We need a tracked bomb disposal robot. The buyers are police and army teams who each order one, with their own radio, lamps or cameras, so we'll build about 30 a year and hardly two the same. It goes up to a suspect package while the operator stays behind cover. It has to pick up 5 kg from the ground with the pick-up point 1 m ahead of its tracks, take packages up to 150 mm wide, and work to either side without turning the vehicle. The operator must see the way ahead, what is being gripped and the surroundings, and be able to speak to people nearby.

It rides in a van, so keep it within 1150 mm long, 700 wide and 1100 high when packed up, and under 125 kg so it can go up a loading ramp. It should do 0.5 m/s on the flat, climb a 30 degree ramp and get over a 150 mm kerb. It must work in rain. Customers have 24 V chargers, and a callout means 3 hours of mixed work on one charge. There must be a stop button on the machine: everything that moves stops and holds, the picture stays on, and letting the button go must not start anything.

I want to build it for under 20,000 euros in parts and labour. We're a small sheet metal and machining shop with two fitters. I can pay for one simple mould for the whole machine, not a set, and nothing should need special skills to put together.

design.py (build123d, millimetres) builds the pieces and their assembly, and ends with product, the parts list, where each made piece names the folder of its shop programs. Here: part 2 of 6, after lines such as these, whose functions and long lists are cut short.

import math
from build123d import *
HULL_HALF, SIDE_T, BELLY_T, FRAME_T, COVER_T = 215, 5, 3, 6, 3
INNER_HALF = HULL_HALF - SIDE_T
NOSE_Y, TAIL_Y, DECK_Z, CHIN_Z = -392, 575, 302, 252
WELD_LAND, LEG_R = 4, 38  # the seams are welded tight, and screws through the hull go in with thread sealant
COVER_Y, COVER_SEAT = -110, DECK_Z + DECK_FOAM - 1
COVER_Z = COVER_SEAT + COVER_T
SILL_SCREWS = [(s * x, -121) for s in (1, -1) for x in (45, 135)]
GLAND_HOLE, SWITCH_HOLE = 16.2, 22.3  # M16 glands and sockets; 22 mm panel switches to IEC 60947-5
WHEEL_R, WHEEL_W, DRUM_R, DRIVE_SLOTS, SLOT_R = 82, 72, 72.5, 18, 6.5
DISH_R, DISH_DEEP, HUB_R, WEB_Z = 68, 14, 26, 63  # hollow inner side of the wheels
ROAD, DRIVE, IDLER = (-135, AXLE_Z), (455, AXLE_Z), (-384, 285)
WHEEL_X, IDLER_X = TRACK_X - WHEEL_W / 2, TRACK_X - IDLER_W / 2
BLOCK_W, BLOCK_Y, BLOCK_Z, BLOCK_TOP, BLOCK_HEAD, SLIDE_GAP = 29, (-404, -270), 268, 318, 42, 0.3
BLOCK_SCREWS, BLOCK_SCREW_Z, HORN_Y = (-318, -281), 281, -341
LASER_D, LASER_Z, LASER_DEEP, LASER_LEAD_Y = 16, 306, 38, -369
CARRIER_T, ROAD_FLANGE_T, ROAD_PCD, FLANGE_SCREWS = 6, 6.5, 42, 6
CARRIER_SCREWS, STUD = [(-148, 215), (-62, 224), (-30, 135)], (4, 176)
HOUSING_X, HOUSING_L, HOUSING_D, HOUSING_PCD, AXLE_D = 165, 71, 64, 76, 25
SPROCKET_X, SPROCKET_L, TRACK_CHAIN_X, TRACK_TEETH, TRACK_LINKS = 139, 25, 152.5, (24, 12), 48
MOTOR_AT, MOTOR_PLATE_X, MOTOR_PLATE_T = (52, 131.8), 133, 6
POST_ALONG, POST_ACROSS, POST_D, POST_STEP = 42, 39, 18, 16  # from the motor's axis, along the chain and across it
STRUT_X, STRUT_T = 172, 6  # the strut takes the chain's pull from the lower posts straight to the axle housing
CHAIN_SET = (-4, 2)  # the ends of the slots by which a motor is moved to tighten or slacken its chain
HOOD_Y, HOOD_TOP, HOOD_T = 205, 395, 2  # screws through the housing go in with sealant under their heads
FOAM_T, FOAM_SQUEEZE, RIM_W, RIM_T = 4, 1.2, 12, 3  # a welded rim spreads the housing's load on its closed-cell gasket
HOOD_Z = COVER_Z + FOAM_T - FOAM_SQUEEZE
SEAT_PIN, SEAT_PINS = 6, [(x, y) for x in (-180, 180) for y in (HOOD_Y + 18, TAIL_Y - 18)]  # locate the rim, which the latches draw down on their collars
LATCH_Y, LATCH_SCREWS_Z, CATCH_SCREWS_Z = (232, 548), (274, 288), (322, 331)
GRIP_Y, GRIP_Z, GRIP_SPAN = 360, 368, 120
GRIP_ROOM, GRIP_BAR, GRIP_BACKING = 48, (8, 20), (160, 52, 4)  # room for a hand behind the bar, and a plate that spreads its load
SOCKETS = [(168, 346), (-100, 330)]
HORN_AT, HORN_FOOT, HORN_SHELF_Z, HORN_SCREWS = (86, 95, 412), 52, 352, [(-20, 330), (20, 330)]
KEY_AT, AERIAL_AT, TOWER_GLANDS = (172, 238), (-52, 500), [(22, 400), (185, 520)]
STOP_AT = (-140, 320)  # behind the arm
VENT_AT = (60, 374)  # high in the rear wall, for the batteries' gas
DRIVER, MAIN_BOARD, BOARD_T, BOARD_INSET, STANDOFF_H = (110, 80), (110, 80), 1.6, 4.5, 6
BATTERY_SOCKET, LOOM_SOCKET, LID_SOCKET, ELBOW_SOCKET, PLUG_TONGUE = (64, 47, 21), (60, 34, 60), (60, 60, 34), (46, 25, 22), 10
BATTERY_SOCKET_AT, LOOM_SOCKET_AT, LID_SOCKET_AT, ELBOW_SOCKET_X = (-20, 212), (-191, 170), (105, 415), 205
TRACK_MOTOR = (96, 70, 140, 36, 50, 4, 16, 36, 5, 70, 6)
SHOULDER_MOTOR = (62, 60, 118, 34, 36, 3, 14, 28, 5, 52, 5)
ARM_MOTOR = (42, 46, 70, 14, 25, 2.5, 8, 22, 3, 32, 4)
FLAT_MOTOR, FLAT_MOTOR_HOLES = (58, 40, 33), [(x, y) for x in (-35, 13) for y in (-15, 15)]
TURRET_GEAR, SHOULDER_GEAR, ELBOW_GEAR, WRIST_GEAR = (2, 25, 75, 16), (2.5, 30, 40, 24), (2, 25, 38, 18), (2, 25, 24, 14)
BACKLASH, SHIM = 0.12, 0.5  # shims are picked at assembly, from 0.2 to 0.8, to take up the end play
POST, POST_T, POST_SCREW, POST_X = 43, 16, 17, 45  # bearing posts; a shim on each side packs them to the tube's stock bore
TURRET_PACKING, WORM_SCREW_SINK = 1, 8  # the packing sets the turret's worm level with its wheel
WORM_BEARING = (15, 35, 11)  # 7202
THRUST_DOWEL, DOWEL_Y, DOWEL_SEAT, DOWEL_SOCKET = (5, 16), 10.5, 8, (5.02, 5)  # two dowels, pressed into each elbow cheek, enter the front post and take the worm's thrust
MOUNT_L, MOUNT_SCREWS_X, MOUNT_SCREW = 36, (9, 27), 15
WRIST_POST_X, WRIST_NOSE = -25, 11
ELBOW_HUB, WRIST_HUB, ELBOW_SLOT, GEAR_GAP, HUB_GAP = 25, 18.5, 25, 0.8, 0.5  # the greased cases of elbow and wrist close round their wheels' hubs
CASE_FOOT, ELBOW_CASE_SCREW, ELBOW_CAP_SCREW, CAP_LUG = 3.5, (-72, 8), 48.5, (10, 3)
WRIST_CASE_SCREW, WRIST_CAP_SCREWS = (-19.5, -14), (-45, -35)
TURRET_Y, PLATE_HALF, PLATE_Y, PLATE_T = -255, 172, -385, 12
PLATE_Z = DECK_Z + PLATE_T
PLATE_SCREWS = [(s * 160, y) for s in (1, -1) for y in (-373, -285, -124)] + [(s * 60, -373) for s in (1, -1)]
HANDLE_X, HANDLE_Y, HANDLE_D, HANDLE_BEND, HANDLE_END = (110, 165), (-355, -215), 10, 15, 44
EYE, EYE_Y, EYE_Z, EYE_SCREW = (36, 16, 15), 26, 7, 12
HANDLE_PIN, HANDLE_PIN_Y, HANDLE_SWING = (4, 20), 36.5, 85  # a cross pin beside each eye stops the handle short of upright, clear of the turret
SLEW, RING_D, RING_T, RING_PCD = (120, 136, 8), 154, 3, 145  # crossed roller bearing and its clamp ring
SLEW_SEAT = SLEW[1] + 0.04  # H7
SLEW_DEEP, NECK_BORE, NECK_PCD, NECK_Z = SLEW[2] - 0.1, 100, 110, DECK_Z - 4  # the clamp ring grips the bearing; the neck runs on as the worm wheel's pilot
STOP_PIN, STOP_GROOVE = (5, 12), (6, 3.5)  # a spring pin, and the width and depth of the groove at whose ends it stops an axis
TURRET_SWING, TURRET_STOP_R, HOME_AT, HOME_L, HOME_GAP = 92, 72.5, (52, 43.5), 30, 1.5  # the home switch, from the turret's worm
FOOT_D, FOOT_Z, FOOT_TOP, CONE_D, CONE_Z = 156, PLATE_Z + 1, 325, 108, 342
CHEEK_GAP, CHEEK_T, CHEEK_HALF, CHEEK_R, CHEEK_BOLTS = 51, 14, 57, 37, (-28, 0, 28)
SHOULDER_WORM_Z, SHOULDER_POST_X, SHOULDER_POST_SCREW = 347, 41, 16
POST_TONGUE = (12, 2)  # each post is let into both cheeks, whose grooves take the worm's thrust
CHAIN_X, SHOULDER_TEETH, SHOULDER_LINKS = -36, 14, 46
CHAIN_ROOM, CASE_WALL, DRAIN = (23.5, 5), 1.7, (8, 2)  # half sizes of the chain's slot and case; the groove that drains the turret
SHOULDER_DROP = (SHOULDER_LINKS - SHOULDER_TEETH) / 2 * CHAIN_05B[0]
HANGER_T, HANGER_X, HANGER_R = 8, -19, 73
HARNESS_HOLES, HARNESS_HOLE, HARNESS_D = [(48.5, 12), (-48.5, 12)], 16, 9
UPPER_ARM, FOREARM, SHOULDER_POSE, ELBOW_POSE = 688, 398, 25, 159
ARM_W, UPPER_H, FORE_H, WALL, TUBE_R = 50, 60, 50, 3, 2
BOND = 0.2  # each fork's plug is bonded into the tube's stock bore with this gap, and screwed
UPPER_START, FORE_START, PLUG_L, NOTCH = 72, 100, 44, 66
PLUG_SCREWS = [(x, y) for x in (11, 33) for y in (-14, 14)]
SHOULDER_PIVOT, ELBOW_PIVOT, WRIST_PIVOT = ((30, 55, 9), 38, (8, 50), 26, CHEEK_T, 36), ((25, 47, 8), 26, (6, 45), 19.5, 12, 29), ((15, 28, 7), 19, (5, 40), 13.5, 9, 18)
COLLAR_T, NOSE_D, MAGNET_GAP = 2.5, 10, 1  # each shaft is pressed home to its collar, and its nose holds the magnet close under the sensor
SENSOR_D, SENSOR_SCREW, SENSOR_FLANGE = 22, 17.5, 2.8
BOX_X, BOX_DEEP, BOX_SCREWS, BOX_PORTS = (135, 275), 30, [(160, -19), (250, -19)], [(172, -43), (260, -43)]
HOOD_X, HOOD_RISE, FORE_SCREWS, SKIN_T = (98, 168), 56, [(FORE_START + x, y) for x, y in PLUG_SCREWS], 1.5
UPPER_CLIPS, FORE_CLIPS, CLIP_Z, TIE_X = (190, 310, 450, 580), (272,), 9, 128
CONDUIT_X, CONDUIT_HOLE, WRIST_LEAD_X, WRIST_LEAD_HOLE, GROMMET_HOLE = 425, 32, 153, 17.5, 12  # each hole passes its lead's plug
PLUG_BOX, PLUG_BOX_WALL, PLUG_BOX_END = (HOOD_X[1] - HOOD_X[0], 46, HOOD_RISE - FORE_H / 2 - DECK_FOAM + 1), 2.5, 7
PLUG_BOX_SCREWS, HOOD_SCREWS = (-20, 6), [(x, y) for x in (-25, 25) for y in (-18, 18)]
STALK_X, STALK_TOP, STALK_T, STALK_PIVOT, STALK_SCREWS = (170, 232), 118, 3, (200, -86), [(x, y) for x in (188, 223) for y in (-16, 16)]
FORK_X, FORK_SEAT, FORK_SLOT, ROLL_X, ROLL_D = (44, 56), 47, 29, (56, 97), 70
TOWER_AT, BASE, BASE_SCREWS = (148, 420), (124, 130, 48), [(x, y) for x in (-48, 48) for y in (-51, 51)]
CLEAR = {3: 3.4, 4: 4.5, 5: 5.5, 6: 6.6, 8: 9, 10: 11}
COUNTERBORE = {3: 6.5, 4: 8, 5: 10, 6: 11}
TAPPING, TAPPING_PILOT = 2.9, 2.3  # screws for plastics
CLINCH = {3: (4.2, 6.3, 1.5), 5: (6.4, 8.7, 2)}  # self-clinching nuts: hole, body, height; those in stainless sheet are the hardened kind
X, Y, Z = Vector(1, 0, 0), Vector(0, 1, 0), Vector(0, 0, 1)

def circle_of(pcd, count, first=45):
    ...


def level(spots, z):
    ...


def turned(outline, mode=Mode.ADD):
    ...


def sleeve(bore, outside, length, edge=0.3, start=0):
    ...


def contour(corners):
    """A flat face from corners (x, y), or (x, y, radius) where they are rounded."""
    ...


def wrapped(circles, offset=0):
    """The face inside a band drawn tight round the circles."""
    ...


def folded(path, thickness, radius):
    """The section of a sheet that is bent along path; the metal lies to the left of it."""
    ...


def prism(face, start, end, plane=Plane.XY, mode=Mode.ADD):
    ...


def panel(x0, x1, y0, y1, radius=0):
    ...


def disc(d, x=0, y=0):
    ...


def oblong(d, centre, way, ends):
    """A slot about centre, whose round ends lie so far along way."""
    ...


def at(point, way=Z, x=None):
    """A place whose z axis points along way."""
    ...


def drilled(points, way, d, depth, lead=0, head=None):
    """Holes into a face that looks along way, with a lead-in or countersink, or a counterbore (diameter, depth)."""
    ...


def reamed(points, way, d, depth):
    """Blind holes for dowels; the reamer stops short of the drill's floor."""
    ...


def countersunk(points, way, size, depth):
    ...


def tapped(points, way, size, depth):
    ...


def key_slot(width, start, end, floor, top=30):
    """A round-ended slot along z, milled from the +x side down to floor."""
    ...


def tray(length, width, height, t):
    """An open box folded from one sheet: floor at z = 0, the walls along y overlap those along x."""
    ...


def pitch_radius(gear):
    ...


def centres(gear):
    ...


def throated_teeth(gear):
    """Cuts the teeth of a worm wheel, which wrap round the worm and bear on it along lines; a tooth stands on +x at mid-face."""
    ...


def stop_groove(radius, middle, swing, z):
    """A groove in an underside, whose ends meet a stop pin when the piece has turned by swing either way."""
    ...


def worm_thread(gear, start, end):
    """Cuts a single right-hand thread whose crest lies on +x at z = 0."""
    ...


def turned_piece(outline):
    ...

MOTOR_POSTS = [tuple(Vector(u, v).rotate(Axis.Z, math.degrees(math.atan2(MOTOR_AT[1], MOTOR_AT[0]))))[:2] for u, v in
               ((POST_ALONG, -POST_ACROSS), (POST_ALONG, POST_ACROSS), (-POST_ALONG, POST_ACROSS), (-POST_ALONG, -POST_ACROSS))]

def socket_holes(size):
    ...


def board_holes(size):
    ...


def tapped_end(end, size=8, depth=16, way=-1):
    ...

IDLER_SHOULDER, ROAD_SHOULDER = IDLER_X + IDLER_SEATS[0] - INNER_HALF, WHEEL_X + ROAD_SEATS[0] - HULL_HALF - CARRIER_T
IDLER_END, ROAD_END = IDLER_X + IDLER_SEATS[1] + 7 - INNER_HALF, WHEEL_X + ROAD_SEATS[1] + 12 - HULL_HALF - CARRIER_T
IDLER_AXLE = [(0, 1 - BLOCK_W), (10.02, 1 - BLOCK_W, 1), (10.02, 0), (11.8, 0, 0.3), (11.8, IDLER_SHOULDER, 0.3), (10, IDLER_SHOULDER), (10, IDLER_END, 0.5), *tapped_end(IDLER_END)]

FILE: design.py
ROAD_AXLE = [(0, -5), (9.95, -5, 0.5), (9.95, 0), (28, 0, 0.5), (28, ROAD_FLANGE_T, 0.5), (13, ROAD_FLANGE_T), (13, ROAD_SHOULDER, 0.3), (10, ROAD_SHOULDER), (10, ROAD_END, 0.5), *tapped_end(ROAD_END)]
COLLAR = (HOUSING_X + HOUSING_L - 8 - SPROCKET_X, WHEEL_X + DISH_DEEP - SPROCKET_X)
AXLE_END = WHEEL_X + WHEEL_W - 6.5 - SPROCKET_X
AXLE_KEYS = [(-4, 22), (COLLAR[1] + 5, COLLAR[1] + 45)]  # the sprocket's key slides in from the end
DRIVE_AXLE = [*tapped_end(0.5, way=1)[::-1], (AXLE_D / 2, 0.5, 0.5), (AXLE_D / 2, COLLAR[0]), (15, COLLAR[0], 0.3), (15, COLLAR[1], 1), (AXLE_D / 2, COLLAR[1]), (AXLE_D / 2, AXLE_END, 0.5), *tapped_end(AXLE_END)]
FLANGE_Z = HULL_HALF - HOUSING_X
AXLE_HOUSING = [(26, 0, 0.5), (HOUSING_D / 2, 0, 1), (HOUSING_D / 2, FLANGE_Z), (44.5, FLANGE_Z, 0.5), (44.5, FLANGE_Z + 6, 0.5), (31, FLANGE_Z + 6), (31, HOUSING_L, 1), (26, HOUSING_L, 0.5),
                (26, HOUSING_L - 23), (23, HOUSING_L - 23), (23, 15), (26, 15)]
AXLE_SLEEVE = sleeve(AXLE_D + 0.2, 32, HOUSING_L - 38)
MOTOR_POST_L = INNER_HALF - MOTOR_PLATE_X - MOTOR_PLATE_T
STRUT_SEAT = STRUT_X + STRUT_T - MOTOR_PLATE_X - MOTOR_PLATE_T
MOTOR_POST = [*tapped_end(0, 6, 14, 1)[::-1], (POST_STEP / 2, 0, 0.5), (POST_STEP / 2, STRUT_SEAT), (POST_D / 2, STRUT_SEAT), (POST_D / 2, MOTOR_POST_L, 0.5), *tapped_end(MOTOR_POST_L, 6, 14)]
LASHING_STUD = [*tapped_end(0, 8, 16, 1)[::-1], (11, 0, 0.5), (11, 4), (9, 6), (9, 20), (11, 22), (11, 27, 1), (0, 27)]


def make_idler_axle():
    return turned_piece(IDLER_AXLE)


def make_road_axle():
    with BuildPart() as axle:
        turned(ROAD_AXLE)
        drilled(level(circle_of(ROAD_PCD, FLANGE_SCREWS, 0), ROAD_FLANGE_T), Z, CLEAR[5], ROAD_FLANGE_T)
    return axle.part


def make_drive_axle():
    with BuildPart() as axle:
        turned(DRIVE_AXLE)
        for start, end in AXLE_KEYS:
            key_slot(8, start, end, AXLE_D / 2 - 4)  # DIN 6885 A
    return axle.part


def make_axle_housing():
    with BuildPart() as housing:
        turned(AXLE_HOUSING)
        drilled(level(circle_of(HOUSING_PCD, FLANGE_SCREWS, 0), FLANGE_Z + 6), Z, CLEAR[5], 6)
    return housing.part


def make_axle_sleeve():
    return turned_piece(AXLE_SLEEVE)


def washer(bore, outside, thickness):
    with BuildPart() as piece:
        prism(disc(outside), 0, thickness)
        drilled([(0, 0, thickness)], Z, bore, thickness)
    return piece.part


def make_axle_washer():
    return washer(8.4, 32, 3)


def make_stub_washer():  # narrow enough to bear on the inner ring alone
    return washer(8.4, 23.5, 2)


def make_axle_shim():
    return washer(AXLE_D + 0.3, 32, 1)


def make_motor_post():
    return turned_piece(MOTOR_POST)


def make_lashing_stud():
    return turned_piece(LASHING_STUD)


def make_motor_plate():
    ends = (CHAIN_SET[1], CHAIN_SET[1], CHAIN_SET[0], CHAIN_SET[0])
    with BuildPart() as plate:
        prism(wrapped([(*tuple(Vector(post) + Vector(MOTOR_AT).normalized() * end)[:2], 10) for post, end in zip(MOTOR_POSTS, ends)]), 0, MOTOR_PLATE_T)
        drilled([(0, 0, MOTOR_PLATE_T)], Z, TRACK_MOTOR[4] + 0.3, MOTOR_PLATE_T)
        for post in MOTOR_POSTS:
            prism(oblong(CLEAR[6], post, MOTOR_AT, CHAIN_SET), 0, MOTOR_PLATE_T, mode=Mode.SUBTRACT)
        countersunk(level(circle_of(TRACK_MOTOR[9], 4, 0), MOTOR_PLATE_T), Z, 6, MOTOR_PLATE_T)
    return plate.part


def make_chain_strut():  # from the drive axle
    posts = [(MOTOR_AT[0] + y, MOTOR_AT[1] + z) for y, z in MOTOR_POSTS[2:]]
    with BuildPart() as strut:
        prism(wrapped([(0, 0, HOUSING_D / 2 + 9), (*posts[1], 15), (*posts[0], 15)]), 0, STRUT_T)
        drilled([(0, 0, STRUT_T)], Z, HOUSING_D + 0.2, STRUT_T)
        drilled(level(posts, STRUT_T), Z, POST_STEP - 0.03, STRUT_T)
    return strut.part


def make_wheel_carrier():
    with BuildPart() as plate:
        prism(wrapped([(*ROAD, LEG_R - 4), (12, 150, 14), (12, 205, 14), (-55, 232, 14), (-155, 232, 14)]), 0, CARRIER_T)
        drilled([(*ROAD, CARRIER_T)], Z, 20, CARRIER_T)
        drilled([(ROAD[0] + y, ROAD[1] + z, CARRIER_T) for y, z in circle_of(ROAD_PCD, FLANGE_SCREWS, 0)], Z, 5, CARRIER_T)
        drilled(level(CARRIER_SCREWS + [STUD], CARRIER_T), Z, CLEAR[8], CARRIER_T)
    return plate.part


def idler_block(laser):
    """X is the robot's y, Y its z, from the idler's axle."""
    front, back, foot, head, tail = BLOCK_Y[0] - IDLER[0], BLOCK_Y[1] - IDLER[0], BLOCK_Z - IDLER[1], BLOCK_TOP - IDLER[1], DECK_Z - FRAME_T - SLIDE_GAP - IDLER[1]
    with BuildPart() as block:
        prism(contour([(front, foot, 3), (back, foot, 2), (back, tail, 2), (front + BLOCK_HEAD, tail, 5.5), (front + BLOCK_HEAD, head, 8), (front, head, 3)]), 0, BLOCK_W)
        drilled([(0, 0, BLOCK_W)], Z, 20, BLOCK_W, lead=0.5)
        drilled([(y - IDLER[0], BLOCK_SCREW_Z - IDLER[1], BLOCK_W) for y in BLOCK_SCREWS], Z, 8, BLOCK_W)
        drilled([(front, 0, BLOCK_W / 2)], -X, 6, -front)  # the axle's set screw
        if laser:
            drilled([(front, LASER_Z - IDLER[1], BLOCK_W / 2)], -X, LASER_D, LASER_DEEP)
            drilled([(LASER_LEAD_Y - IDLER[0], foot, BLOCK_W / 2)], -Y, 5.5, LASER_Z - BLOCK_Z)  # the laser's lead leaves downward, clear of the deck frame
    return block.part


def make_near_idler_block():
    return idler_block(True)


def make_far_idler_block():
    return idler_block(False)


# ================================================================ Rear housing
def make_rear_housing():
    """Folded open side up, which is how it is drawn: X is the robot's -x, and z runs down from its top."""
    middle, half = (HOOD_Y + TAIL_Y) / 2, (TAIL_Y - HOOD_Y) / 2
    top = lambda spots: [(-x, y - middle, 0) for x, y in spots]
    front = lambda spots: [(-x, -half, HOOD_TOP - z) for x, z in spots]
    tower = lambda spots: top([(TOWER_AT[0] + x, TOWER_AT[1] + y) for x, y in spots])
    with BuildPart() as housing:
        tray(2 * HULL_HALF, 2 * half, HOOD_TOP - HOOD_Z, HOOD_T)
        drilled(top([KEY_AT, STOP_AT]), -Z, SWITCH_HOLE, HOOD_T)
        drilled(top([AERIAL_AT] + TOWER_GLANDS) + tower([(0, 0)]), -Z, GLAND_HOLE, HOOD_T)
        drilled(tower(FLAT_MOTOR_HOLES), -Z, CLEAR[4], HOOD_T)
        drilled(tower(BASE_SCREWS), -Z, CLEAR[5], HOOD_T)
        drilled(front(SOCKETS), -Y, GLAND_HOLE, HOOD_T)
        drilled([(-VENT_AT[0], half, HOOD_TOP - VENT_AT[1])], Y, GLAND_HOLE, HOOD_T)
        drilled(front([(HORN_AT[0] + x, z) for x, z in HORN_SCREWS]), -Y, CLEAR[5], HOOD_T)
        for s in (1, -1):
            drilled([(s * HULL_HALF, y - middle, HOOD_TOP - z) for y in LATCH_Y for z in CATCH_SCREWS_Z], s * X, CLINCH[3][0], HOOD_T)
            drilled([(s * HULL_HALF, GRIP_Y + v * GRIP_SPAN / 2 - middle, HOOD_TOP - GRIP_Z) for v in (1, -1)], s * X, CLEAR[6], HOOD_T)
    return housing.part


def make_handle_backing():  # from the handle's middle
    length, height, t = GRIP_BACKING
    top = HOOD_TOP - 2 * HOOD_T - 1 - GRIP_Z
    with BuildPart() as plate:
        prism(panel(-length / 2, length / 2, top - height, top, 5), 0, t)
        drilled([(s * GRIP_SPAN / 2, 0, t) for s in (1, -1)], Z, CLEAR[6], t)
    return plate.part


def gasket(x, y0, y1, width, thickness):
    with BuildPart() as frame:
        prism(panel(-x, x, y0, y1, 1), 0, thickness)
        prism(panel(width - x, x - width, y0 + width, y1 - width, 3), 0, thickness, mode=Mode.SUBTRACT)
    return frame.part


def make_housing_gasket():
    return gasket(HULL_HALF, HOOD_Y, TAIL_Y, RIM_W, FOAM_T)


def make_housing_rim():
    with BuildPart() as rim:
        with BuildSketch():
            add(panel(HOOD_T - HULL_HALF, HULL_HALF - HOOD_T, HOOD_Y + HOOD_T, TAIL_Y - HOOD_T, 1))
            add(panel(RIM_W - HULL_HALF, HULL_HALF - RIM_W, HOOD_Y + RIM_W, TAIL_Y - RIM_W, 3), mode=Mode.SUBTRACT)
            for pin in SEAT_PINS:
                add(oblong(16, pin, Y, (-7, 0) if pin[1] < GRIP_Y else (0, 7)))
        extrude(amount=RIM_T)
        drilled(level(SEAT_PINS, RIM_T), Z, CLEAR[SEAT_PIN], RIM_T)
    return rim.part


HOUSING_PIN = [(0, -COVER_T), (SEAT_PIN / 2 + 0.02, -COVER_T, 0.3), (SEAT_PIN / 2 + 0.02, 0), (5.5, 0), (5.5, HOOD_Z - COVER_Z, 0.3), (SEAT_PIN / 2, HOOD_Z - COVER_Z), (SEAT_PIN / 2, 13, 1.5), (0, 13)]


def make_housing_pin():
    return turned_piece(HOUSING_PIN)


def make_horn_bracket():
    foot = HORN_AT[1] + HORN_FOOT - HOOD_Y
    with BuildPart() as bracket:
        prism(folded([(0, -34), (0, 0), (foot - 24, 0)], 3, 3), -34, 34, Plane.YZ)
        drilled([(x, 0, z - HORN_SHELF_Z) for x, z in HORN_SCREWS], Y, CLEAR[5], 3)
        drilled([(0, foot, 0)], Z, CLEAR[8], 3)
    return bracket.part


def board(size):
    with BuildPart() as card:
        prism(panel(-size[0] / 2, size[0] / 2, -size[1] / 2, size[1] / 2), 0, BOARD_T)
        drilled(level(board_holes(size), BOARD_T), Z, 3.2, BOARD_T)
    return card.part


def make_driver_board():
    return board(DRIVER)


def make_main_board():
    return board(MAIN_BOARD)


# ================================================================ Worm drives: the turret, the elbow and the wrist share posts and motor mounts
def bearing_post(width, height, screw, size, deep):
    """Holds one 7202 against a lip at z = 0; the side screws enter along y."""
    with BuildPart() as post:
        prism(panel(-height / 2, height / 2, -width / 2, width / 2, 2), 0, POST_T)
        drilled([(0, 0, POST_T)], Z, WORM_BEARING[1], WORM_BEARING[2], lead=0.5)
        drilled([(0, 0, POST_T)], Z, 23, POST_T)
        for s in (1, -1):
            tapped([(x, s * width / 2, POST_T / 2) for x in (screw, -screw)], s * Y, size, deep)
    return post.part


def make_worm_post():
    with BuildPart() as post:
        add(bearing_post(POST, POST, POST_SCREW, 4, 10))
        for s in (1, -1):
            reamed([(x, s * POST / 2, POST_T / 2) for x in (DOWEL_Y, -DOWEL_Y)], s * Y, *DOWEL_SOCKET)
    return post.part


def make_shoulder_post():
    half, (wide, high) = SHOULDER_WORM_Z - FOOT_TOP, POST_TONGUE
    with BuildPart() as post:
        add(bearing_post(CHEEK_GAP + 2 * high, 2 * half, SHOULDER_POST_SCREW, 5, 14))
        for y in (CHEEK_GAP / 2 - 0.1, -CHEEK_GAP / 2 - high):
            prism(panel(-half, half, y, y + high + 0.1), 0, POST_T - wide, mode=Mode.SUBTRACT)
    return post.part


def make_motor_mount():
    with BuildPart() as mount:
        prism(panel(-POST / 2, POST / 2, -POST / 2, POST / 2, 2), 0, MOUNT_L)
        drilled([(0, 0, 0)], -Z, ARM_MOTOR[4] + 0.1, 3, lead=0.3)
        drilled([(0, 0, MOUNT_L)], Z, 22, MOUNT_L)
        drilled(level(circle_of(ARM_MOTOR[9], 4, 0), MOUNT_L), Z, CLEAR[4], MOUNT_L, head=(7.5, 6))
        for s in (1, -1):
            tapped([(x, s * POST / 2, z) for x in (MOUNT_SCREW, -MOUNT_SCREW) for z in MOUNT_SCREWS_X], s * Y, 4, 10)
    return mount.part


def worm_tail(motor_face):
    """The end of a worm that takes the keyed 8 mm shaft of a motor."""
    return [(0, motor_face + 26.4), (4, motor_face + 24), (4, motor_face + 5, 0.3), (7.4, motor_face + 5, 0.5)]


def crest(gear):
    return gear[1] / 2 + gear[0]


LONG_MOTOR_X, WRIST_MOTOR_X = -POST_X - POST_T - MOUNT_L, WRIST_POST_X - 2 * POST_T - MOUNT_L
SEAT_END, THREAD_HALF, WORM_NECK = POST_X + WORM_BEARING[2], 16, 9.8
LONG_WORM = worm_tail(LONG_MOTOR_X) + [(7.4, -SEAT_END - 1), (7.5, -SEAT_END), (7.5, -POST_X), (WORM_NECK, -POST_X, 0.3), (WORM_NECK, -THREAD_HALF), (crest(ELBOW_GEAR), -THREAD_HALF, 2),
                                       (crest(ELBOW_GEAR), THREAD_HALF, 2), (WORM_NECK, THREAD_HALF), (WORM_NECK, POST_X - SHIM, 0.3), (7.5, POST_X - SHIM), (7.5, SEAT_END, 0.5), (0, SEAT_END)]
WRIST_CLIP = WRIST_POST_X - 2 * POST_T
WRIST_WORM = worm_tail(WRIST_MOTOR_X) + [(7.4, WRIST_CLIP - 4), (7.5, WRIST_CLIP - 3), (7.5, WRIST_CLIP - 1), (7.15, WRIST_CLIP - 1), (7.15, WRIST_CLIP + 0.1), (7.5, WRIST_CLIP + 0.1), (7.5, WRIST_POST_X + SHIM),
                                         (WORM_NECK, WRIST_POST_X + SHIM, 0.3), (WORM_NECK, -WRIST_NOSE), (crest(WRIST_GEAR), -WRIST_NOSE, 2), (crest(WRIST_GEAR), WRIST_NOSE, 2), (0, WRIST_NOSE)]
SHOULDER_END, SHOULDER_COLLAR, SHOULDER_THREAD = SHOULDER_POST_X + WORM_BEARING[2], 17 - SHOULDER_POST_X, 16
SHOULDER_KEY = (-SHOULDER_POST_X + 4, SHOULDER_COLLAR - 1)
SHOULDER_WORM = [(0, -SHOULDER_END), (7.5, -SHOULDER_END, 0.5), (7.5, SHOULDER_COLLAR), (11, SHOULDER_COLLAR, 0.3), (11, -SHOULDER_THREAD), (crest(SHOULDER_GEAR), -SHOULDER_THREAD, 2),
                 (crest(SHOULDER_GEAR), SHOULDER_THREAD, 2), (11, SHOULDER_THREAD), (11, SHOULDER_POST_X - SHIM, 0.5), (7.5, SHOULDER_POST_X - SHIM), (7.5, SHOULDER_END, 0.5), (0, SHOULDER_END)]


def make_long_worm():
    with BuildPart() as worm:
        turned(LONG_WORM)
        worm_thread(ELBOW_GEAR, -THREAD_HALF, THREAD_HALF)
        key_slot(3, LONG_MOTOR_X, LONG_MOTOR_X + 23, 3)
    return worm.part


def make_wrist_worm():
    with BuildPart() as worm:
        turned(WRIST_WORM)
        worm_thread(WRIST_GEAR, -WRIST_NOSE, WRIST_NOSE)
        key_slot(3, WRIST_MOTOR_X, WRIST_MOTOR_X + 23, 3)
    return worm.part


def make_shoulder_worm():
    with BuildPart() as worm:
        turned(SHOULDER_WORM)
        worm_thread(SHOULDER_GEAR, -SHOULDER_THREAD, SHOULDER_THREAD)
        key_slot(5, *SHOULDER_KEY, 4.5)
    return worm.part


def tip_radius(gear):
    return pitch_radius(gear) + 1.5 * gear[0]


def wheel_blank(gear, bore):
    half = gear[3] / 2
    return [(bore / 2, -half, 0.5), (tip_radius(gear), -half, 1), (tip_radius(gear), half, 1), (bore / 2, half, 0.5)]


def hubbed_blank(gear, bore, hub, slot):
    """Its hub fills the slot of a fork."""
    half = slot / 2 - 0.1
    return [(bore / 2, -half, 0.5), (hub, -half, 1), (hub, -gear[3] / 2), *wheel_blank(gear, 0)[1:3], (hub, gear[3] / 2), (hub, half, 1), (bore / 2, half, 0.5)]


# The worm wheels are stock ones, hobbed with a throat, which their supplier bores and drills
TURRET_WORM_Z = DECK_Z - TURRET_PACKING - POST / 2
WHEEL_HUB, PILOT_Z = DECK_Z + SLEW_DEEP - SLEW[2] - TURRET_WORM_Z, NECK_Z - 0.5 - TURRET_WORM_Z
WHEEL_PRESS, DOWEL_PRESS = 0.03, 0.02
SHOULDER_WHEEL = wheel_blank(SHOULDER_GEAR, SHOULDER_PIVOT[0][0] - WHEEL_PRESS)
ELBOW_WHEEL = hubbed_blank(ELBOW_GEAR, ELBOW_PIVOT[0][0] - WHEEL_PRESS, ELBOW_HUB, ELBOW_SLOT)
WRIST_WHEEL = hubbed_blank(WRIST_GEAR, WRIST_PIVOT[0][0] - WHEEL_PRESS, WRIST_HUB, FORK_SLOT)
TURRET_WHEEL = wheel_blank(TURRET_GEAR, NECK_BORE)[:3] + [(63, TURRET_GEAR[3] / 2), (63, WHEEL_HUB, 0.3), (SLEW[0] / 2 + 0.015, WHEEL_HUB, 0.3), (SLEW[0] / 2 + 0.015, PILOT_Z), (NECK_BORE / 2, PILOT_Z, 0.5)]


def worm_wheel(outline, gear, *holes):
    """holes: spots and their diameter."""
    ends = [p[1] for p in outline]
    with BuildPart() as wheel:
        turned(outline)
        Torus(centres(gear), gear[1] / 2 - gear[0], mode=Mode.SUBTRACT)  # the throat
        for spots, d in holes:
            drilled(level(spots, max(ends)), Z, d, max(ends) - min(ends), lead=0.5)
        throated_teeth(gear)
    return wheel.part


def dowel_spots(pivot):
    return circle_of(2 * pivot[3], 4)


def pinned_wheel(outline, gear, pivot):
    return worm_wheel(outline, gear, (dowel_spots(pivot), pivot[2][0]))


NECK_SCREWS, NECK_PINS, NECK_PIN = circle_of(NECK_PCD, 6, 0), circle_of(NECK_PCD, 2, 90), (4, 20)


def make_turret_wheel():
    return worm_wheel(TURRET_WHEEL, TURRET_GEAR, (NECK_SCREWS, CLEAR[5]), (NECK_PINS, NECK_PIN[0]))


def make_shoulder_wheel():
    return pinned_wheel(SHOULDER_WHEEL, SHOULDER_GEAR, SHOULDER_PIVOT)


def make_elbow_wheel():
    return pinned_wheel(ELBOW_WHEEL, ELBOW_GEAR, ELBOW_PIVOT)


def make_wrist_wheel():
    return pinned_wheel(WRIST_WHEEL, WRIST_GEAR, WRIST_PIVOT)


def gap_of(pivot):
    return CHEEK_GAP if pivot is SHOULDER_PIVOT else ARM_W


def magnet_top(pivot):
    return gap_of(pivot) / 2 + pivot[4] - MAGNET_GAP


def pivot_shaft(pivot):
    """A press fit in its wheel, of steel that isn't magnetic; the near end takes the sensor's magnet."""
    r, inner, collar, top = pivot[0][0] / 2 + 0.004, gap_of(pivot) / 2, pivot[5] / 2, magnet_top(pivot)
    half = inner + pivot[0][2]
    return [(0, -half), (r, -half, 0.8), (r, inner - COLLAR_T), (collar, inner - COLLAR_T, 0.3), (collar, inner, 0.3), (r, inner), (r, half, 0.8), (NOSE_D / 2, half), (NOSE_D / 2, top, 0.3), (3.05, top), (3.05, top - 3), (0, top - 3)]


SHOULDER_SHAFT, ELBOW_SHAFT, WRIST_SHAFT = (pivot_shaft(p) for p in (SHOULDER_PIVOT, ELBOW_PIVOT, WRIST_PIVOT))


def make_shoulder_shaft():
    return turned_piece(SHOULDER_SHAFT)


def make_elbow_shaft():
    return turned_piece(ELBOW_SHAFT)


def make_wrist_shaft():
    return turned_piece(WRIST_SHAFT)


def pivot_shim(pivot):
    """Between a fork and the inner ring of its far bearing."""
    return washer(pivot[0][0] + 0.3, pivot[5], SHIM)


def make_shoulder_shim():
    return pivot_shim(SHOULDER_PIVOT)


def make_elbow_shim():
    return pivot_shim(ELBOW_PIVOT)


def make_wrist_shim():
    return pivot_shim(WRIST_PIVOT)


def post_screws(xs):
    return [(x, y) for x in xs for y in (POST_SCREW, -POST_SCREW)]


def mount_screws(face):
    return [(face + x, y) for x in MOUNT_SCREWS_X for y in (MOUNT_SCREW, -MOUNT_SCREW)]


LONG_SCREWS = post_screws((POST_X + POST_T / 2, -POST_X - POST_T / 2)) + mount_screws(LONG_MOTOR_X)
THRUST_DOWELS = [(POST_X + POST_T / 2, y) for y in (DOWEL_Y, -DOWEL_Y)]
WRIST_SCREWS = post_screws((WRIST_POST_X - POST_T / 2, WRIST_POST_X - 1.5 * POST_T)) + mount_screws(WRIST_MOTOR_X)
SHOULDER_SCREWS = [(s * (SHOULDER_POST_X + POST_T / 2), y) for s in (1, -1) for y in (SHOULDER_POST_SCREW, -SHOULDER_POST_SCREW)]


def packing(start, end, screws, thickness):
    """A shim that lies along the posts and the motor mount of a worm."""
    with BuildPart() as shim:
        prism(panel(start, end, 0.5 - POST / 2, POST / 2 - 0.5, 3), 0, thickness)
        drilled(level(screws, thickness), Z, CLEAR[4], thickness)
    return shim.part


def make_turret_packing():
    with BuildPart() as shim:
        add(packing(LONG_MOTOR_X, POST_X + POST_T, LONG_SCREWS, TURRET_PACKING))
        prism(disc(RING_D + 2, 0, centres(TURRET_GEAR)), 0, TURRET_PACKING, mode=Mode.SUBTRACT)
    return shim.part


def make_elbow_packing():
    with BuildPart() as shim:
        add(packing(LONG_MOTOR_X, POST_X + POST_T, LONG_SCREWS, SHIM))
        drilled(level(THRUST_DOWELS, SHIM), Z, CLEAR[THRUST_DOWEL[0]], SHIM)
    return shim.part


def make_wrist_packing():
    return packing(WRIST_MOTOR_X, WRIST_POST_X, WRIST_SCREWS, SHIM)


def wheel_drum(gear, within):
    """The part of a gear case's outside that lies round the wheel and within an outline."""
    half = gear[3] / 2 + GEAR_GAP + CASE_WALL
    prism(disc(2 * (tip_radius(gear) + GEAR_GAP + CASE_WALL), 0, centres(gear)) & within, -half, half)


def wheel_room(gear, hub):
    half = gear[3] / 2 + GEAR_GAP
    prism(disc(2 * (tip_radius(gear) + GEAR_GAP), 0, centres(gear)), -half, half, mode=Mode.SUBTRACT)
    prism(disc(2 * (hub + HUB_GAP), 0, centres(gear)), -ARM_W, ARM_W, mode=Mode.SUBTRACT)


def make_elbow_gear_case():  # from the worm; bedded in sealant between the cheeks, it shuts the tube's notch and its end
    y, top, floor, end, half = centres(ELBOW_GEAR), UPPER_H / 2, POST / 2 + 0.1, UPPER_END - UPPER_ARM, ARM_W / 2 - 0.3
    reach, (screw_x, screw_z) = ELBOW_CAP_SCREW + CAP_LUG[0] / 2, ELBOW_CASE_SCREW
    with BuildPart() as case:
        prism(contour([(-NOTCH, top + CASE_FOOT), (-NOTCH, floor, 7.5), (end, floor), (end, -top), (end + CASE_WALL, -top), (end + CASE_WALL, floor + CASE_WALL, 1),
                       (10 - NOTCH, floor + CASE_WALL), (5 - NOTCH, top + CASE_FOOT, 2)]), -half, half)
        prism(oblong(CAP_LUG[0], (screw_x, screw_z), X, (0, -NOTCH - screw_x - 2)), -top - CASE_FOOT, -top, Plane.XZ)
        wheel_drum(ELBOW_GEAR, panel(-reach, reach, floor, y))
        prism(panel(-reach, reach, floor, y), -CAP_LUG[0] / 2, CAP_LUG[0] / 2)
        wheel_room(ELBOW_GEAR, ELBOW_HUB)
        drilled([(screw_x, top + CASE_FOOT, screw_z)], Y, CLEAR[3], CASE_FOOT)
        drilled([(s * ELBOW_CAP_SCREW, y, 0) for s in (1, -1)], Y, TAPPING_PILOT, 9)
    return case.part


def make_elbow_gear_cap():  # comes off for greasing
    y, reach = centres(ELBOW_GEAR), ELBOW_CAP_SCREW + CAP_LUG[0] / 2
    with BuildPart() as cap:
        wheel_drum(ELBOW_GEAR, panel(-reach, reach, y, y + reach))
        prism(panel(-reach, reach, y, y + CAP_LUG[1]), -CAP_LUG[0] / 2, CAP_LUG[0] / 2)
        wheel_room(ELBOW_GEAR, ELBOW_HUB)
        drilled([(s * ELBOW_CAP_SCREW, y, 0) for s in (1, -1)], -Y, CLEAR[3], CAP_LUG[1])
    return cap.part

def make_wrist_gear_case():  # from the worm; a cup over its nose, bedded in sealant on the post
    y = centres(WRIST_GEAR)
    cup = lambda gap: at((0, 0, 0), X, -Y) * turned_piece([(0, WRIST_POST_X), (crest(WRIST_GEAR) + gap, WRIST_POST_X), (crest(WRIST_GEAR) + gap, WRIST_NOSE + gap, 2 + 0.6 * gap), (0, WRIST_NOSE + gap)])
    with BuildPart() as case:
        prism(panel(WRIST_POST_X, 2 * WRIST_CASE_SCREW[0] - WRIST_POST_X, -POST / 2, 10), -ARM_W / 2, ARM_W / 2)
        add(cup(GEAR_GAP + CASE_WALL))
        wheel_drum(WRIST_GEAR, panel(WRIST_POST_X, y, 0, y))
        wheel_room(WRIST_GEAR, WRIST_HUB)
        add(cup(GEAR_GAP), mode=Mode.SUBTRACT)
        for s in (1, -1):
            drilled([(*WRIST_CASE_SCREW, s * ARM_W / 2)], s * Z, TAPPING_PILOT, 9)
    return case.part


def make_wrist_gear_cap():  # its foot is screwed to the tube; comes off for greasing
    y, top, r, half = centres(WRIST_GEAR), FORE_H / 2, tip_radius(WRIST_GEAR) + GEAR_GAP, WRIST_GEAR[3] / 2 + GEAR_GAP
    tail = WRIST_CAP_SCREWS[0] - 5
    with BuildPart() as cap:
        wheel_drum(WRIST_GEAR, panel(-y, y, y, 2 * y))
        prism(contour([(tail, top), (WRIST_POST_X, top), (WRIST_POST_X, y), (-r - CASE_WALL, y), (-r - CASE_WALL, top + CASE_FOOT, 2), (tail, top + CASE_FOOT, 1)]), -half - CASE_WALL, half + CASE_WALL)
        prism(panel(-r, 0, top, y), -half, half, mode=Mode.SUBTRACT)
        wheel_room(WRIST_GEAR, WRIST_HUB)
        drilled([(x, top, 0) for x in WRIST_CAP_SCREWS], -Y, CLEAR[3], CASE_FOOT)
    return cap.part


def cheek(outline, gear, pivot, screws, size, side):
    """A side plate of a joint, from the worm's axis; the near one (side 1) carries the angle sensor."""
    (bore, outside, width), t, y = pivot[0], pivot[4], centres(gear)
    with BuildPart() as plate:
        prism(outline, min(0, side * t), max(0, side * t))
        drilled([(0, y, 0)], -side * Z, outside, width, lead=0.5)
        drilled([(0, y, 0)], -side * Z, outside - 4, width + 0.5)
        countersunk(level(screws, side * t), side * Z, size, t)
        if side > 0:
            drilled([(0, y, t)], Z, NOSE_D + 1, t)
            drilled([(s * SENSOR_SCREW, y, t) for s in (1, -1)], Z, 3, t)
        if pivot is SHOULDER_PIVOT:
            tapped([(x, FOOT_TOP - SHOULDER_WORM_Z, side * t / 2) for x in CHEEK_BOLTS], -Y, 6, 17)
            (wide, high), half = POST_TONGUE, SHOULDER_WORM_Z - FOOT_TOP
            for x in (SHOULDER_POST_X - 0.1, -SHOULDER_POST_X - wide):
                prism(panel(x, x + wide + 0.1, -2 * half, half + 5, 4.5), min(0, side * high), max(0, side * high), mode=Mode.SUBTRACT)
        if pivot is ELBOW_PIVOT:
            reamed(level(THRUST_DOWELS, 0), -side * Z, THRUST_DOWEL[0] - DOWEL_PRESS, DOWEL_SEAT)
        if pivot is WRIST_PIVOT:
            drilled([(*WRIST_CASE_SCREW, 0)], -side * Z, CLEAR[3], t)
    return plate.part


def shoulder_cheek(side):
    foot, top = FOOT_TOP - SHOULDER_WORM_Z, centres(SHOULDER_GEAR)
    return cheek(wrapped([(1 - CHEEK_HALF, foot + 1, 1), (CHEEK_HALF - 1, foot + 1, 1), (CHEEK_HALF - 10, 22, 10), (0, top, CHEEK_R), (10 - CHEEK_HALF, 22, 10)]), SHOULDER_GEAR, SHOULDER_PIVOT, SHOULDER_SCREWS, 5, side)


def elbow_cheek(side):
    back, nose, low = LONG_MOTOR_X + 4, POST_X + POST_T - 4, 6 - UPPER_H / 2
    return cheek(wrapped([(back, low, 6), (nose, low, 6), (nose, 20, 6), (0, centres(ELBOW_GEAR), 30), (back, 20, 6)]), ELBOW_GEAR, ELBOW_PIVOT, LONG_SCREWS, 4, side)


def wrist_cheek(side):
    back, edge = WRIST_MOTOR_X + 4, FORE_H / 2 - 6
    return cheek(wrapped([(back, -edge, 6), (-6, -edge, 6), (7, -5, 6), (0, centres(WRIST_GEAR), 21.5), (back, edge, 6)]), WRIST_GEAR, WRIST_PIVOT, WRIST_SCREWS, 4, side)


def make_near_shoulder_cheek():
    return shoulder_cheek(1)


def make_far_shoulder_cheek():
    return shoulder_cheek(-1)


def make_near_elbow_cheek():
    return elbow_cheek(1)


def make_far_elbow_cheek():
    return elbow_cheek(-1)


def make_near_wrist_cheek():
    return wrist_cheek(1)


def make_far_wrist_cheek():
    return wrist_cheek(-1)


# ================================================================ Turret
def beside_turret(spots):
    """From the turret worm's frame to the deck plate's: the worm lies on the far side, its motor to the rear."""
    return [(y - centres(TURRET_GEAR), -x) for x, y in spots]


EYES = [(s * HANDLE_X[0], y - TURRET_Y) for s in (1, -1) for y in (HANDLE_Y[0] + EYE_Y, HANDLE_Y[1] - EYE_Y)]
EYE_SCREWS = [(x + u, y) for x, y in EYES for u in (EYE_SCREW, -EYE_SCREW)]
RING_SCREWS = circle_of(RING_PCD, 8, 22.5)
# Four pins in the plate are a fence for the turret's worm posts and motor mount, which are pushed against them and screwed up
FENCE_PIN, FENCE_DEEP = (5, 12), 7
FENCE = beside_turret([(x, -POST / 2 - FENCE_PIN[0] / 2) for x in (POST_X + POST_T / 2, -POST_X - POST_T / 2, *(LONG_MOTOR_X + x for x in MOUNT_SCREWS_X))])
STOP_RISE = FOOT_Z - PLATE_Z + STOP_GROOVE[1] - 0.5  # of the turret's stop pin over the plate


def make_deck_plate():  # bedded on the frame in flange sealant
    with BuildPart() as plate:
        prism(panel(-PLATE_HALF, PLATE_HALF, PLATE_Y - TURRET_Y, COVER_Y - TURRET_Y, 6), 0, PLATE_T)
        drilled([(0, 0, 0)], -Z, SLEW_SEAT, SLEW_DEEP, lead=0.5)
        drilled([(0, 0, 0)], -Z, SLEW[1] - 6, PLATE_T)
        tapped(level(RING_SCREWS + [(x, y - TURRET_Y) for x, y in SILL_SCREWS], 0), -Z, 4, 7)
        drilled(level(FENCE, 0), -Z, FENCE_PIN[0], FENCE_DEEP)
        drilled([(0, TURRET_STOP_R, PLATE_T)], Z, STOP_PIN[0], STOP_PIN[1] - STOP_RISE)
        drilled([(x, y - TURRET_Y, PLATE_T) for x, y in PLATE_SCREWS], Z, CLEAR[6], PLATE_T, head=(COUNTERBORE[6], 6.5))
        drilled(level(beside_turret(LONG_SCREWS), PLATE_T), Z, CLEAR[4], PLATE_T, head=(COUNTERBORE[4], WORM_SCREW_SINK))
        tapped(level(EYE_SCREWS, PLATE_T), Z, 4, 8)
    return plate.part


def make_bearing_ring():
    with BuildPart() as ring:
        with BuildSketch():
            Circle(RING_D / 2)
            Circle(SLEW[1] / 2 - 3, mode=Mode.SUBTRACT)
        extrude(amount=RING_T)
        drilled(level(RING_SCREWS, RING_T), Z, CLEAR[4], RING_T)
    return ring.part


def make_worm_strap():
    with BuildPart() as strap:
        prism(panel(LONG_MOTOR_X, POST_X + POST_T, -POST / 2 - 2, POST / 2 + 2, 4), 0, 3)
        prism(panel(HOME_AT[0] - 10, POST_X + POST_T, 0, HOME_AT[1] + 9, 4), 0, 3)  # for the home switch
        prism(disc(NECK_PCD + 12, 0, centres(TURRET_GEAR)), 0, 3, mode=Mode.SUBTRACT)  # clear of the hanger's screws, which turn with the turret
        drilled(level(LONG_SCREWS, 3), Z, CLEAR[4], 3)
        drilled([(*HOME_AT, 3)], Z, 8.4, 3)
    return strap.part


def make_handle_eye():
    with BuildPart() as eye:
        prism(panel(-EYE[0] / 2, EYE[0] / 2, -EYE[1] / 2, EYE[1] / 2, 3), 0, EYE[2])
        drilled([(0, EYE[1] / 2, EYE_Z)], Y, HANDLE_D + 0.5, EYE[1])
        drilled([(u, 0, EYE[2]) for u in (EYE_SCREW, -EYE_SCREW)], Z, CLEAR[4], EYE[2], head=(COUNTERBORE[4], 5))
    return eye.part


HANDLE_DROOP = math.degrees(math.asin((EYE_Z - HANDLE_D / 2) / (HANDLE_X[1] - HANDLE_X[0])))
PIN_CORNER = Vector(HANDLE_PIN[1] - HANDLE_D / 2 - 0.2 * HANDLE_PIN[0], HANDLE_PIN[0] / 2)  # where the cross pin meets the deck plate
PIN_ANGLE = round(180 + math.degrees(math.asin(EYE_Z / PIN_CORNER.length) - math.atan2(PIN_CORNER.Y, PIN_CORNER.X)) - HANDLE_SWING + HANDLE_DROOP, 1)
HANDLE_PINS = [Pos(0, s * (HANDLE_PIN_Y - (HANDLE_Y[1] - HANDLE_Y[0]) / 2)) * Rot(0, 90 - PIN_ANGLE, 0) for s in (1, -1)]


def make_deck_handle():
    reach, half = HANDLE_X[1] - HANDLE_X[0], (HANDLE_Y[1] - HANDLE_Y[0]) / 2
    with BuildPart() as handle:
        with BuildLine():
            FilletPolyline((0, HANDLE_END - half), (0, -half), (reach, -half), (reach, half), (0, half), (0, half - HANDLE_END), radius=HANDLE_BEND)
        with BuildSketch(Plane.XZ.offset(half - HANDLE_END)):
            Circle(HANDLE_D / 2)
        sweep()
        with Locations(*HANDLE_PINS):
            Cylinder(HANDLE_PIN[0] / 2, 2 * HANDLE_D, mode=Mode.SUBTRACT)
    return handle.part


TURRET_FOOT = [(0, FOOT_Z), (NECK_BORE / 2, FOOT_Z), (NECK_BORE / 2, NECK_Z, 0.5), (SLEW[0] / 2, NECK_Z, 0.5), (SLEW[0] / 2, DECK_Z + SLEW_DEEP), (63, DECK_Z + SLEW_DEEP, 0.3), (63, FOOT_Z),
               (FOOT_D / 2, FOOT_Z, 0.5), (FOOT_D / 2, FOOT_Z + 5), (FOOT_D / 2 - 13, FOOT_TOP + 2), (CONE_D / 2, CONE_Z), (0, CONE_Z)]
TURRET_FOOT = [(p[0], p[1] - FOOT_Z, *p[2:]) for p in TURRET_FOOT]
FOOT_BOLTS = [(s * (CHEEK_GAP + CHEEK_T) / 2, y) for s in (1, -1) for y in CHEEK_BOLTS]


def make_turret_foot():
    half, deck = CHEEK_GAP / 2 + CHEEK_T + 0.1, FOOT_TOP - FOOT_Z
    with BuildPart() as foot:
        turned(TURRET_FOOT)
        prism(panel(-half, half, -FOOT_D, FOOT_D), deck, CONE_Z - FOOT_Z, mode=Mode.SUBTRACT)  # the channel that locates the cheeks
        prism(panel(-CHAIN_ROOM[0], CHAIN_ROOM[0], CHAIN_X - CHAIN_ROOM[1], CHAIN_X + CHAIN_ROOM[1], 4.5), 0, deck, mode=Mode.SUBTRACT)  # for the chain
        prism(panel(-DRAIN[0] / 2, DRAIN[0] / 2, -20, FOOT_D, DRAIN[0] / 2), deck - DRAIN[1], deck, mode=Mode.SUBTRACT)  # rain runs out under the rear post
        stop_groove(TURRET_STOP_R, 90, TURRET_SWING, 0)
        drilled(level(FOOT_BOLTS, deck), Z, CLEAR[6], deck)
        drilled(level(HARNESS_HOLES, CONE_Z - FOOT_Z), Z, HARNESS_HOLE, CONE_Z - NECK_Z)
        tapped(level(NECK_SCREWS, NECK_Z - FOOT_Z), -Z, 5, 16)
        drilled(level(NECK_PINS, NECK_Z - FOOT_Z), -Z, NECK_PIN[0], NECK_PIN[1] / 2)
    return foot.part


def make_chain_case():  # from the shoulder worm; stands in sealant over the chain's slot, against the front post
    floor, roof, (half, deep) = FOOT_TOP - SHOULDER_WORM_Z, CHAIN_ROOM[0] - 0.5, CHAIN_ROOM
    with BuildPart() as case:
        prism(panel(floor, roof + CASE_WALL, -half - CASE_WALL, half + CASE_WALL), -SHOULDER_POST_X, CHAIN_X + deep + CASE_WALL, Plane.YZ)
        prism(panel(floor, roof, -half, half), -SHOULDER_POST_X, CHAIN_X + deep, Plane.YZ, Mode.SUBTRACT)
        prism(disc(27), CHAIN_X, 0, Plane.YZ, Mode.SUBTRACT)  # the sprocket's hub
        prism(disc(2 * tip_radius(SHOULDER_GEAR) + 1.5, 0, centres(SHOULDER_GEAR)), -SHOULDER_GEAR[3] / 2 - 1, SHOULDER_GEAR[3] / 2 + 1, mode=Mode.SUBTRACT)
    return case.part


HANGER_SCREWS = [(x, y) for x, y in NECK_SCREWS if y > HANGER_X]
HANGER_Z = TURRET_WORM_Z - TURRET_GEAR[3] / 2


def make_motor_hanger():
    drop, back = SHOULDER_WORM_Z - SHOULDER_DROP - HANGER_Z, HANGER_X - HANGER_T
    with BuildPart() as hanger:
        prism(folded([(0, 0), (back, 0), (back, drop)], HANGER_T, 7.5), -36, 36, Plane.YZ)
        prism(oblong(72, (0, drop), Y, (CHAIN_SET[0], 0)), -HANGER_X, -back, Plane.XZ)
        prism(disc(2 * HANGER_R) & panel(-HANGER_R, HANGER_R, HANGER_X + 8, HANGER_R + 1), -HANGER_T, 0)  # the home switch sees this half disc
        prism(panel(-44, 44, 6, 32, 12), -HANGER_T, 0, mode=Mode.SUBTRACT)  # for the harness
        drilled(level(HANGER_SCREWS, 0), Z, CLEAR[5], HANGER_T)
        reach = SHOULDER_MOTOR[9] / 2
        for d, x, ends in ((SHOULDER_MOTOR[4] + 0.3, 0, CHAIN_SET), (CLEAR[5], 0, (CHAIN_SET[0] - reach, CHAIN_SET[1] + reach)), (CLEAR[5], reach, CHAIN_SET), (CLEAR[5], -reach, CHAIN_SET)):
            prism(oblong(d, (x, drop), Y, ends), -HANGER_X, -back, Plane.XZ, Mode.SUBTRACT)
    return hanger.part


# ================================================================ Arm
def pivot_holes(gear, pivot):
    """Through both ears of a fork: the shaft with the seat of its collar, and the spring pins that drive the wheel."""
    half = gap_of(pivot) / 2 - SHIM
    drilled([(0, 0, half)], Z, pivot[5] + 0.5, COLLAR_T - SHIM)
    drilled([(0, 0, half + SHIM - COLLAR_T)], Z, pivot[0][0] + 0.03, 2 * half, lead=0.5)
    drilled(level(dowel_spots_in_fork(gear, pivot), half), Z, pivot[2][0], 2 * half, lead=0.3)


def fork(gear, pivot, height, start, gap):
    """The root of a link: two ears on the worm wheel, and a plug for the link's tube."""
    half, slot = gap_of(pivot) / 2 - SHIM, gap / 2
    high, wide = (size / 2 - WALL - BOND for size in (height, ARM_W))
    with BuildPart() as piece:
        with BuildSketch(Plane.XY.offset(-half)) as side:
            Circle(pivot[1])
            add(panel(0, start, -height / 2, height / 2))
            fillet([v for v in side.vertices() if 0 < v.X < start - 1], 12)
        extrude(amount=2 * half)
        prism(panel(-high, high, -wide, wide, 2), start, start + PLUG_L, Plane.YZ)
        chamfer(piece.edges().group_by(Axis.X)[-1], 1)
        prism(panel(-2 * pivot[1], max(tip_radius(gear) + 8, start - 20), -slot, slot, 7.5), -height, height, Plane.XZ, Mode.SUBTRACT)
        pivot_holes(gear, pivot)
        drilled([(start + PLUG_L / 2, 0, wide)], Z, 18, ARM_W)  # lightening
        for s in (1, -1):
            tapped([(start + x, y, s * wide) for x, y in PLUG_SCREWS], s * Z, 5, 11)
    return piece.part


def mesh_turn(gear, link_angle):
    """How far a worm wheel is turned in its link, so that a gap faces the worm in the pose as drawn."""
    step = 360 / gear[2]
    return (-90 - step / 2 - link_angle) % step


WHEEL_TURN = {SHOULDER_GEAR: mesh_turn(SHOULDER_GEAR, SHOULDER_POSE), ELBOW_GEAR: mesh_turn(ELBOW_GEAR, ELBOW_POSE), WRIST_GEAR: mesh_turn(WRIST_GEAR, 0)}


def dowel_spots_in_fork(gear, pivot):
    return circle_of(2 * pivot[3], 4, 45 + WHEEL_TURN[gear])


def make_shoulder_fork():
    return fork(SHOULDER_GEAR, SHOULDER_PIVOT, UPPER_H, UPPER_START, SHOULDER_GEAR[3] + 0.2)


def make_elbow_fork():
    return fork(ELBOW_GEAR, ELBOW_PIVOT, FORE_H, FORE_START, ELBOW_SLOT)


def box_tube(start, end, height, width):
    prism(panel(-height / 2, height / 2, -width / 2, width / 2, TUBE_R), start, end, Plane.YZ)
    prism(panel(WALL - height / 2, height / 2 - WALL, WALL - width / 2, width / 2 - WALL), start, end, Plane.YZ, Mode.SUBTRACT)


def through_sides(spots, d):
    drilled(level(spots, ARM_W / 2), Z, d, ARM_W)


UPPER_END, FORE_END = UPPER_ARM + POST_X + POST_T + 2, FOREARM + WRIST_POST_X - 1


def make_upper_arm_tube():
    with BuildPart() as tube:
        box_tube(UPPER_START, UPPER_END, UPPER_H, ARM_W)
        prism(panel(UPPER_ARM - NOTCH, UPPER_END + 20, POST / 2 + 0.1, UPPER_H, 7.5), -ARM_W, ARM_W, mode=Mode.SUBTRACT)  # the elbow wheel dips in here
        through_sides([(UPPER_START + x, y) for x, y in PLUG_SCREWS], CLEAR[5])
        through_sides([(UPPER_ARM + x, y) for x, y in LONG_SCREWS], CLEAR[4])
        through_sides([(UPPER_ARM + x, y) for x, y in THRUST_DOWELS], CLEAR[THRUST_DOWEL[0]])
        through_sides(BOX_SCREWS, 3)
        drilled([(x, UPPER_H / 2, CLIP_Z) for x in UPPER_CLIPS] + [(UPPER_ARM + ELBOW_CASE_SCREW[0], UPPER_H / 2, ELBOW_CASE_SCREW[1])], Y, 3, WALL)
        drilled([(CONDUIT_X, -UPPER_H / 2, 0)], -Y, CONDUIT_HOLE, WALL)
        drilled([(UPPER_START + PLUG_L + 5, -UPPER_H / 2, 0)], -Y, 6, WALL)  # drain
    return tube.part


def make_forearm_tube():
    with BuildPart() as tube:
        box_tube(FORE_START, FORE_END, FORE_H, ARM_W)
        through_sides(FORE_SCREWS, CLEAR[5])
        through_sides([(FOREARM + x, y) for x, y in WRIST_SCREWS], CLEAR[4])
        through_sides(STALK_SCREWS, 3)
        drilled([(x, -FORE_H / 2, CLIP_Z - 12) for x in FORE_CLIPS], -Y, 3, WALL)
        drilled([(sum(HOOD_X) / 2 + x, -FORE_H / 2, 0) for x in PLUG_BOX_SCREWS], -Y, 3, WALL)
        drilled([(FOREARM + x, FORE_H / 2, 0) for x in WRIST_CAP_SCREWS], Y, 3, WALL)
        drilled([(WRIST_LEAD_X, -FORE_H / 2, 0)], -Y, WRIST_LEAD_HOLE, WALL)
    return tube.part


def saddle(span, open_y, back_y, thickness, back_screws, size):
    """A channel that straddles a tube; its back lies at back_y."""
    half = ARM_W / 2
    prism(folded([(open_y, -half), (back_y, -half), (back_y, half), (open_y, half)], thickness, 2), *span, Plane.YZ)
    drilled([(x, back_y, z) for x, z in back_screws], Y, CLEAR[size], thickness)


def make_junction_cover():
    outer = ARM_W / 2 + SKIN_T
    with BuildPart() as cover:
        saddle(BOX_X, -10, -UPPER_H / 2 - BOX_DEEP, SKIN_T, [(ELBOW_SOCKET_X + u, 0) for u, _ in socket_holes(ELBOW_SOCKET)], 4)
        drilled(level(BOX_SCREWS, outer), Z, CLEAR[3], 2 * outer)
        drilled(level(BOX_PORTS, outer), Z, GLAND_HOLE, SKIN_T)
    return cover.part


def make_forearm_hood():  # its skirts are slotted to pass the heads of the fork's screws
    with BuildPart() as hood:
        saddle(HOOD_X, FORE_H / 2 - 5, -HOOD_RISE, PLUG_BOX_WALL, [(sum(HOOD_X) / 2 + x, z) for x, z in HOOD_SCREWS], 3)
        for screw in FORE_SCREWS[::2]:
            prism(oblong(11, screw, Y, (0, FORE_H)), -ARM_W, ARM_W, mode=Mode.SUBTRACT)
    return hood.part
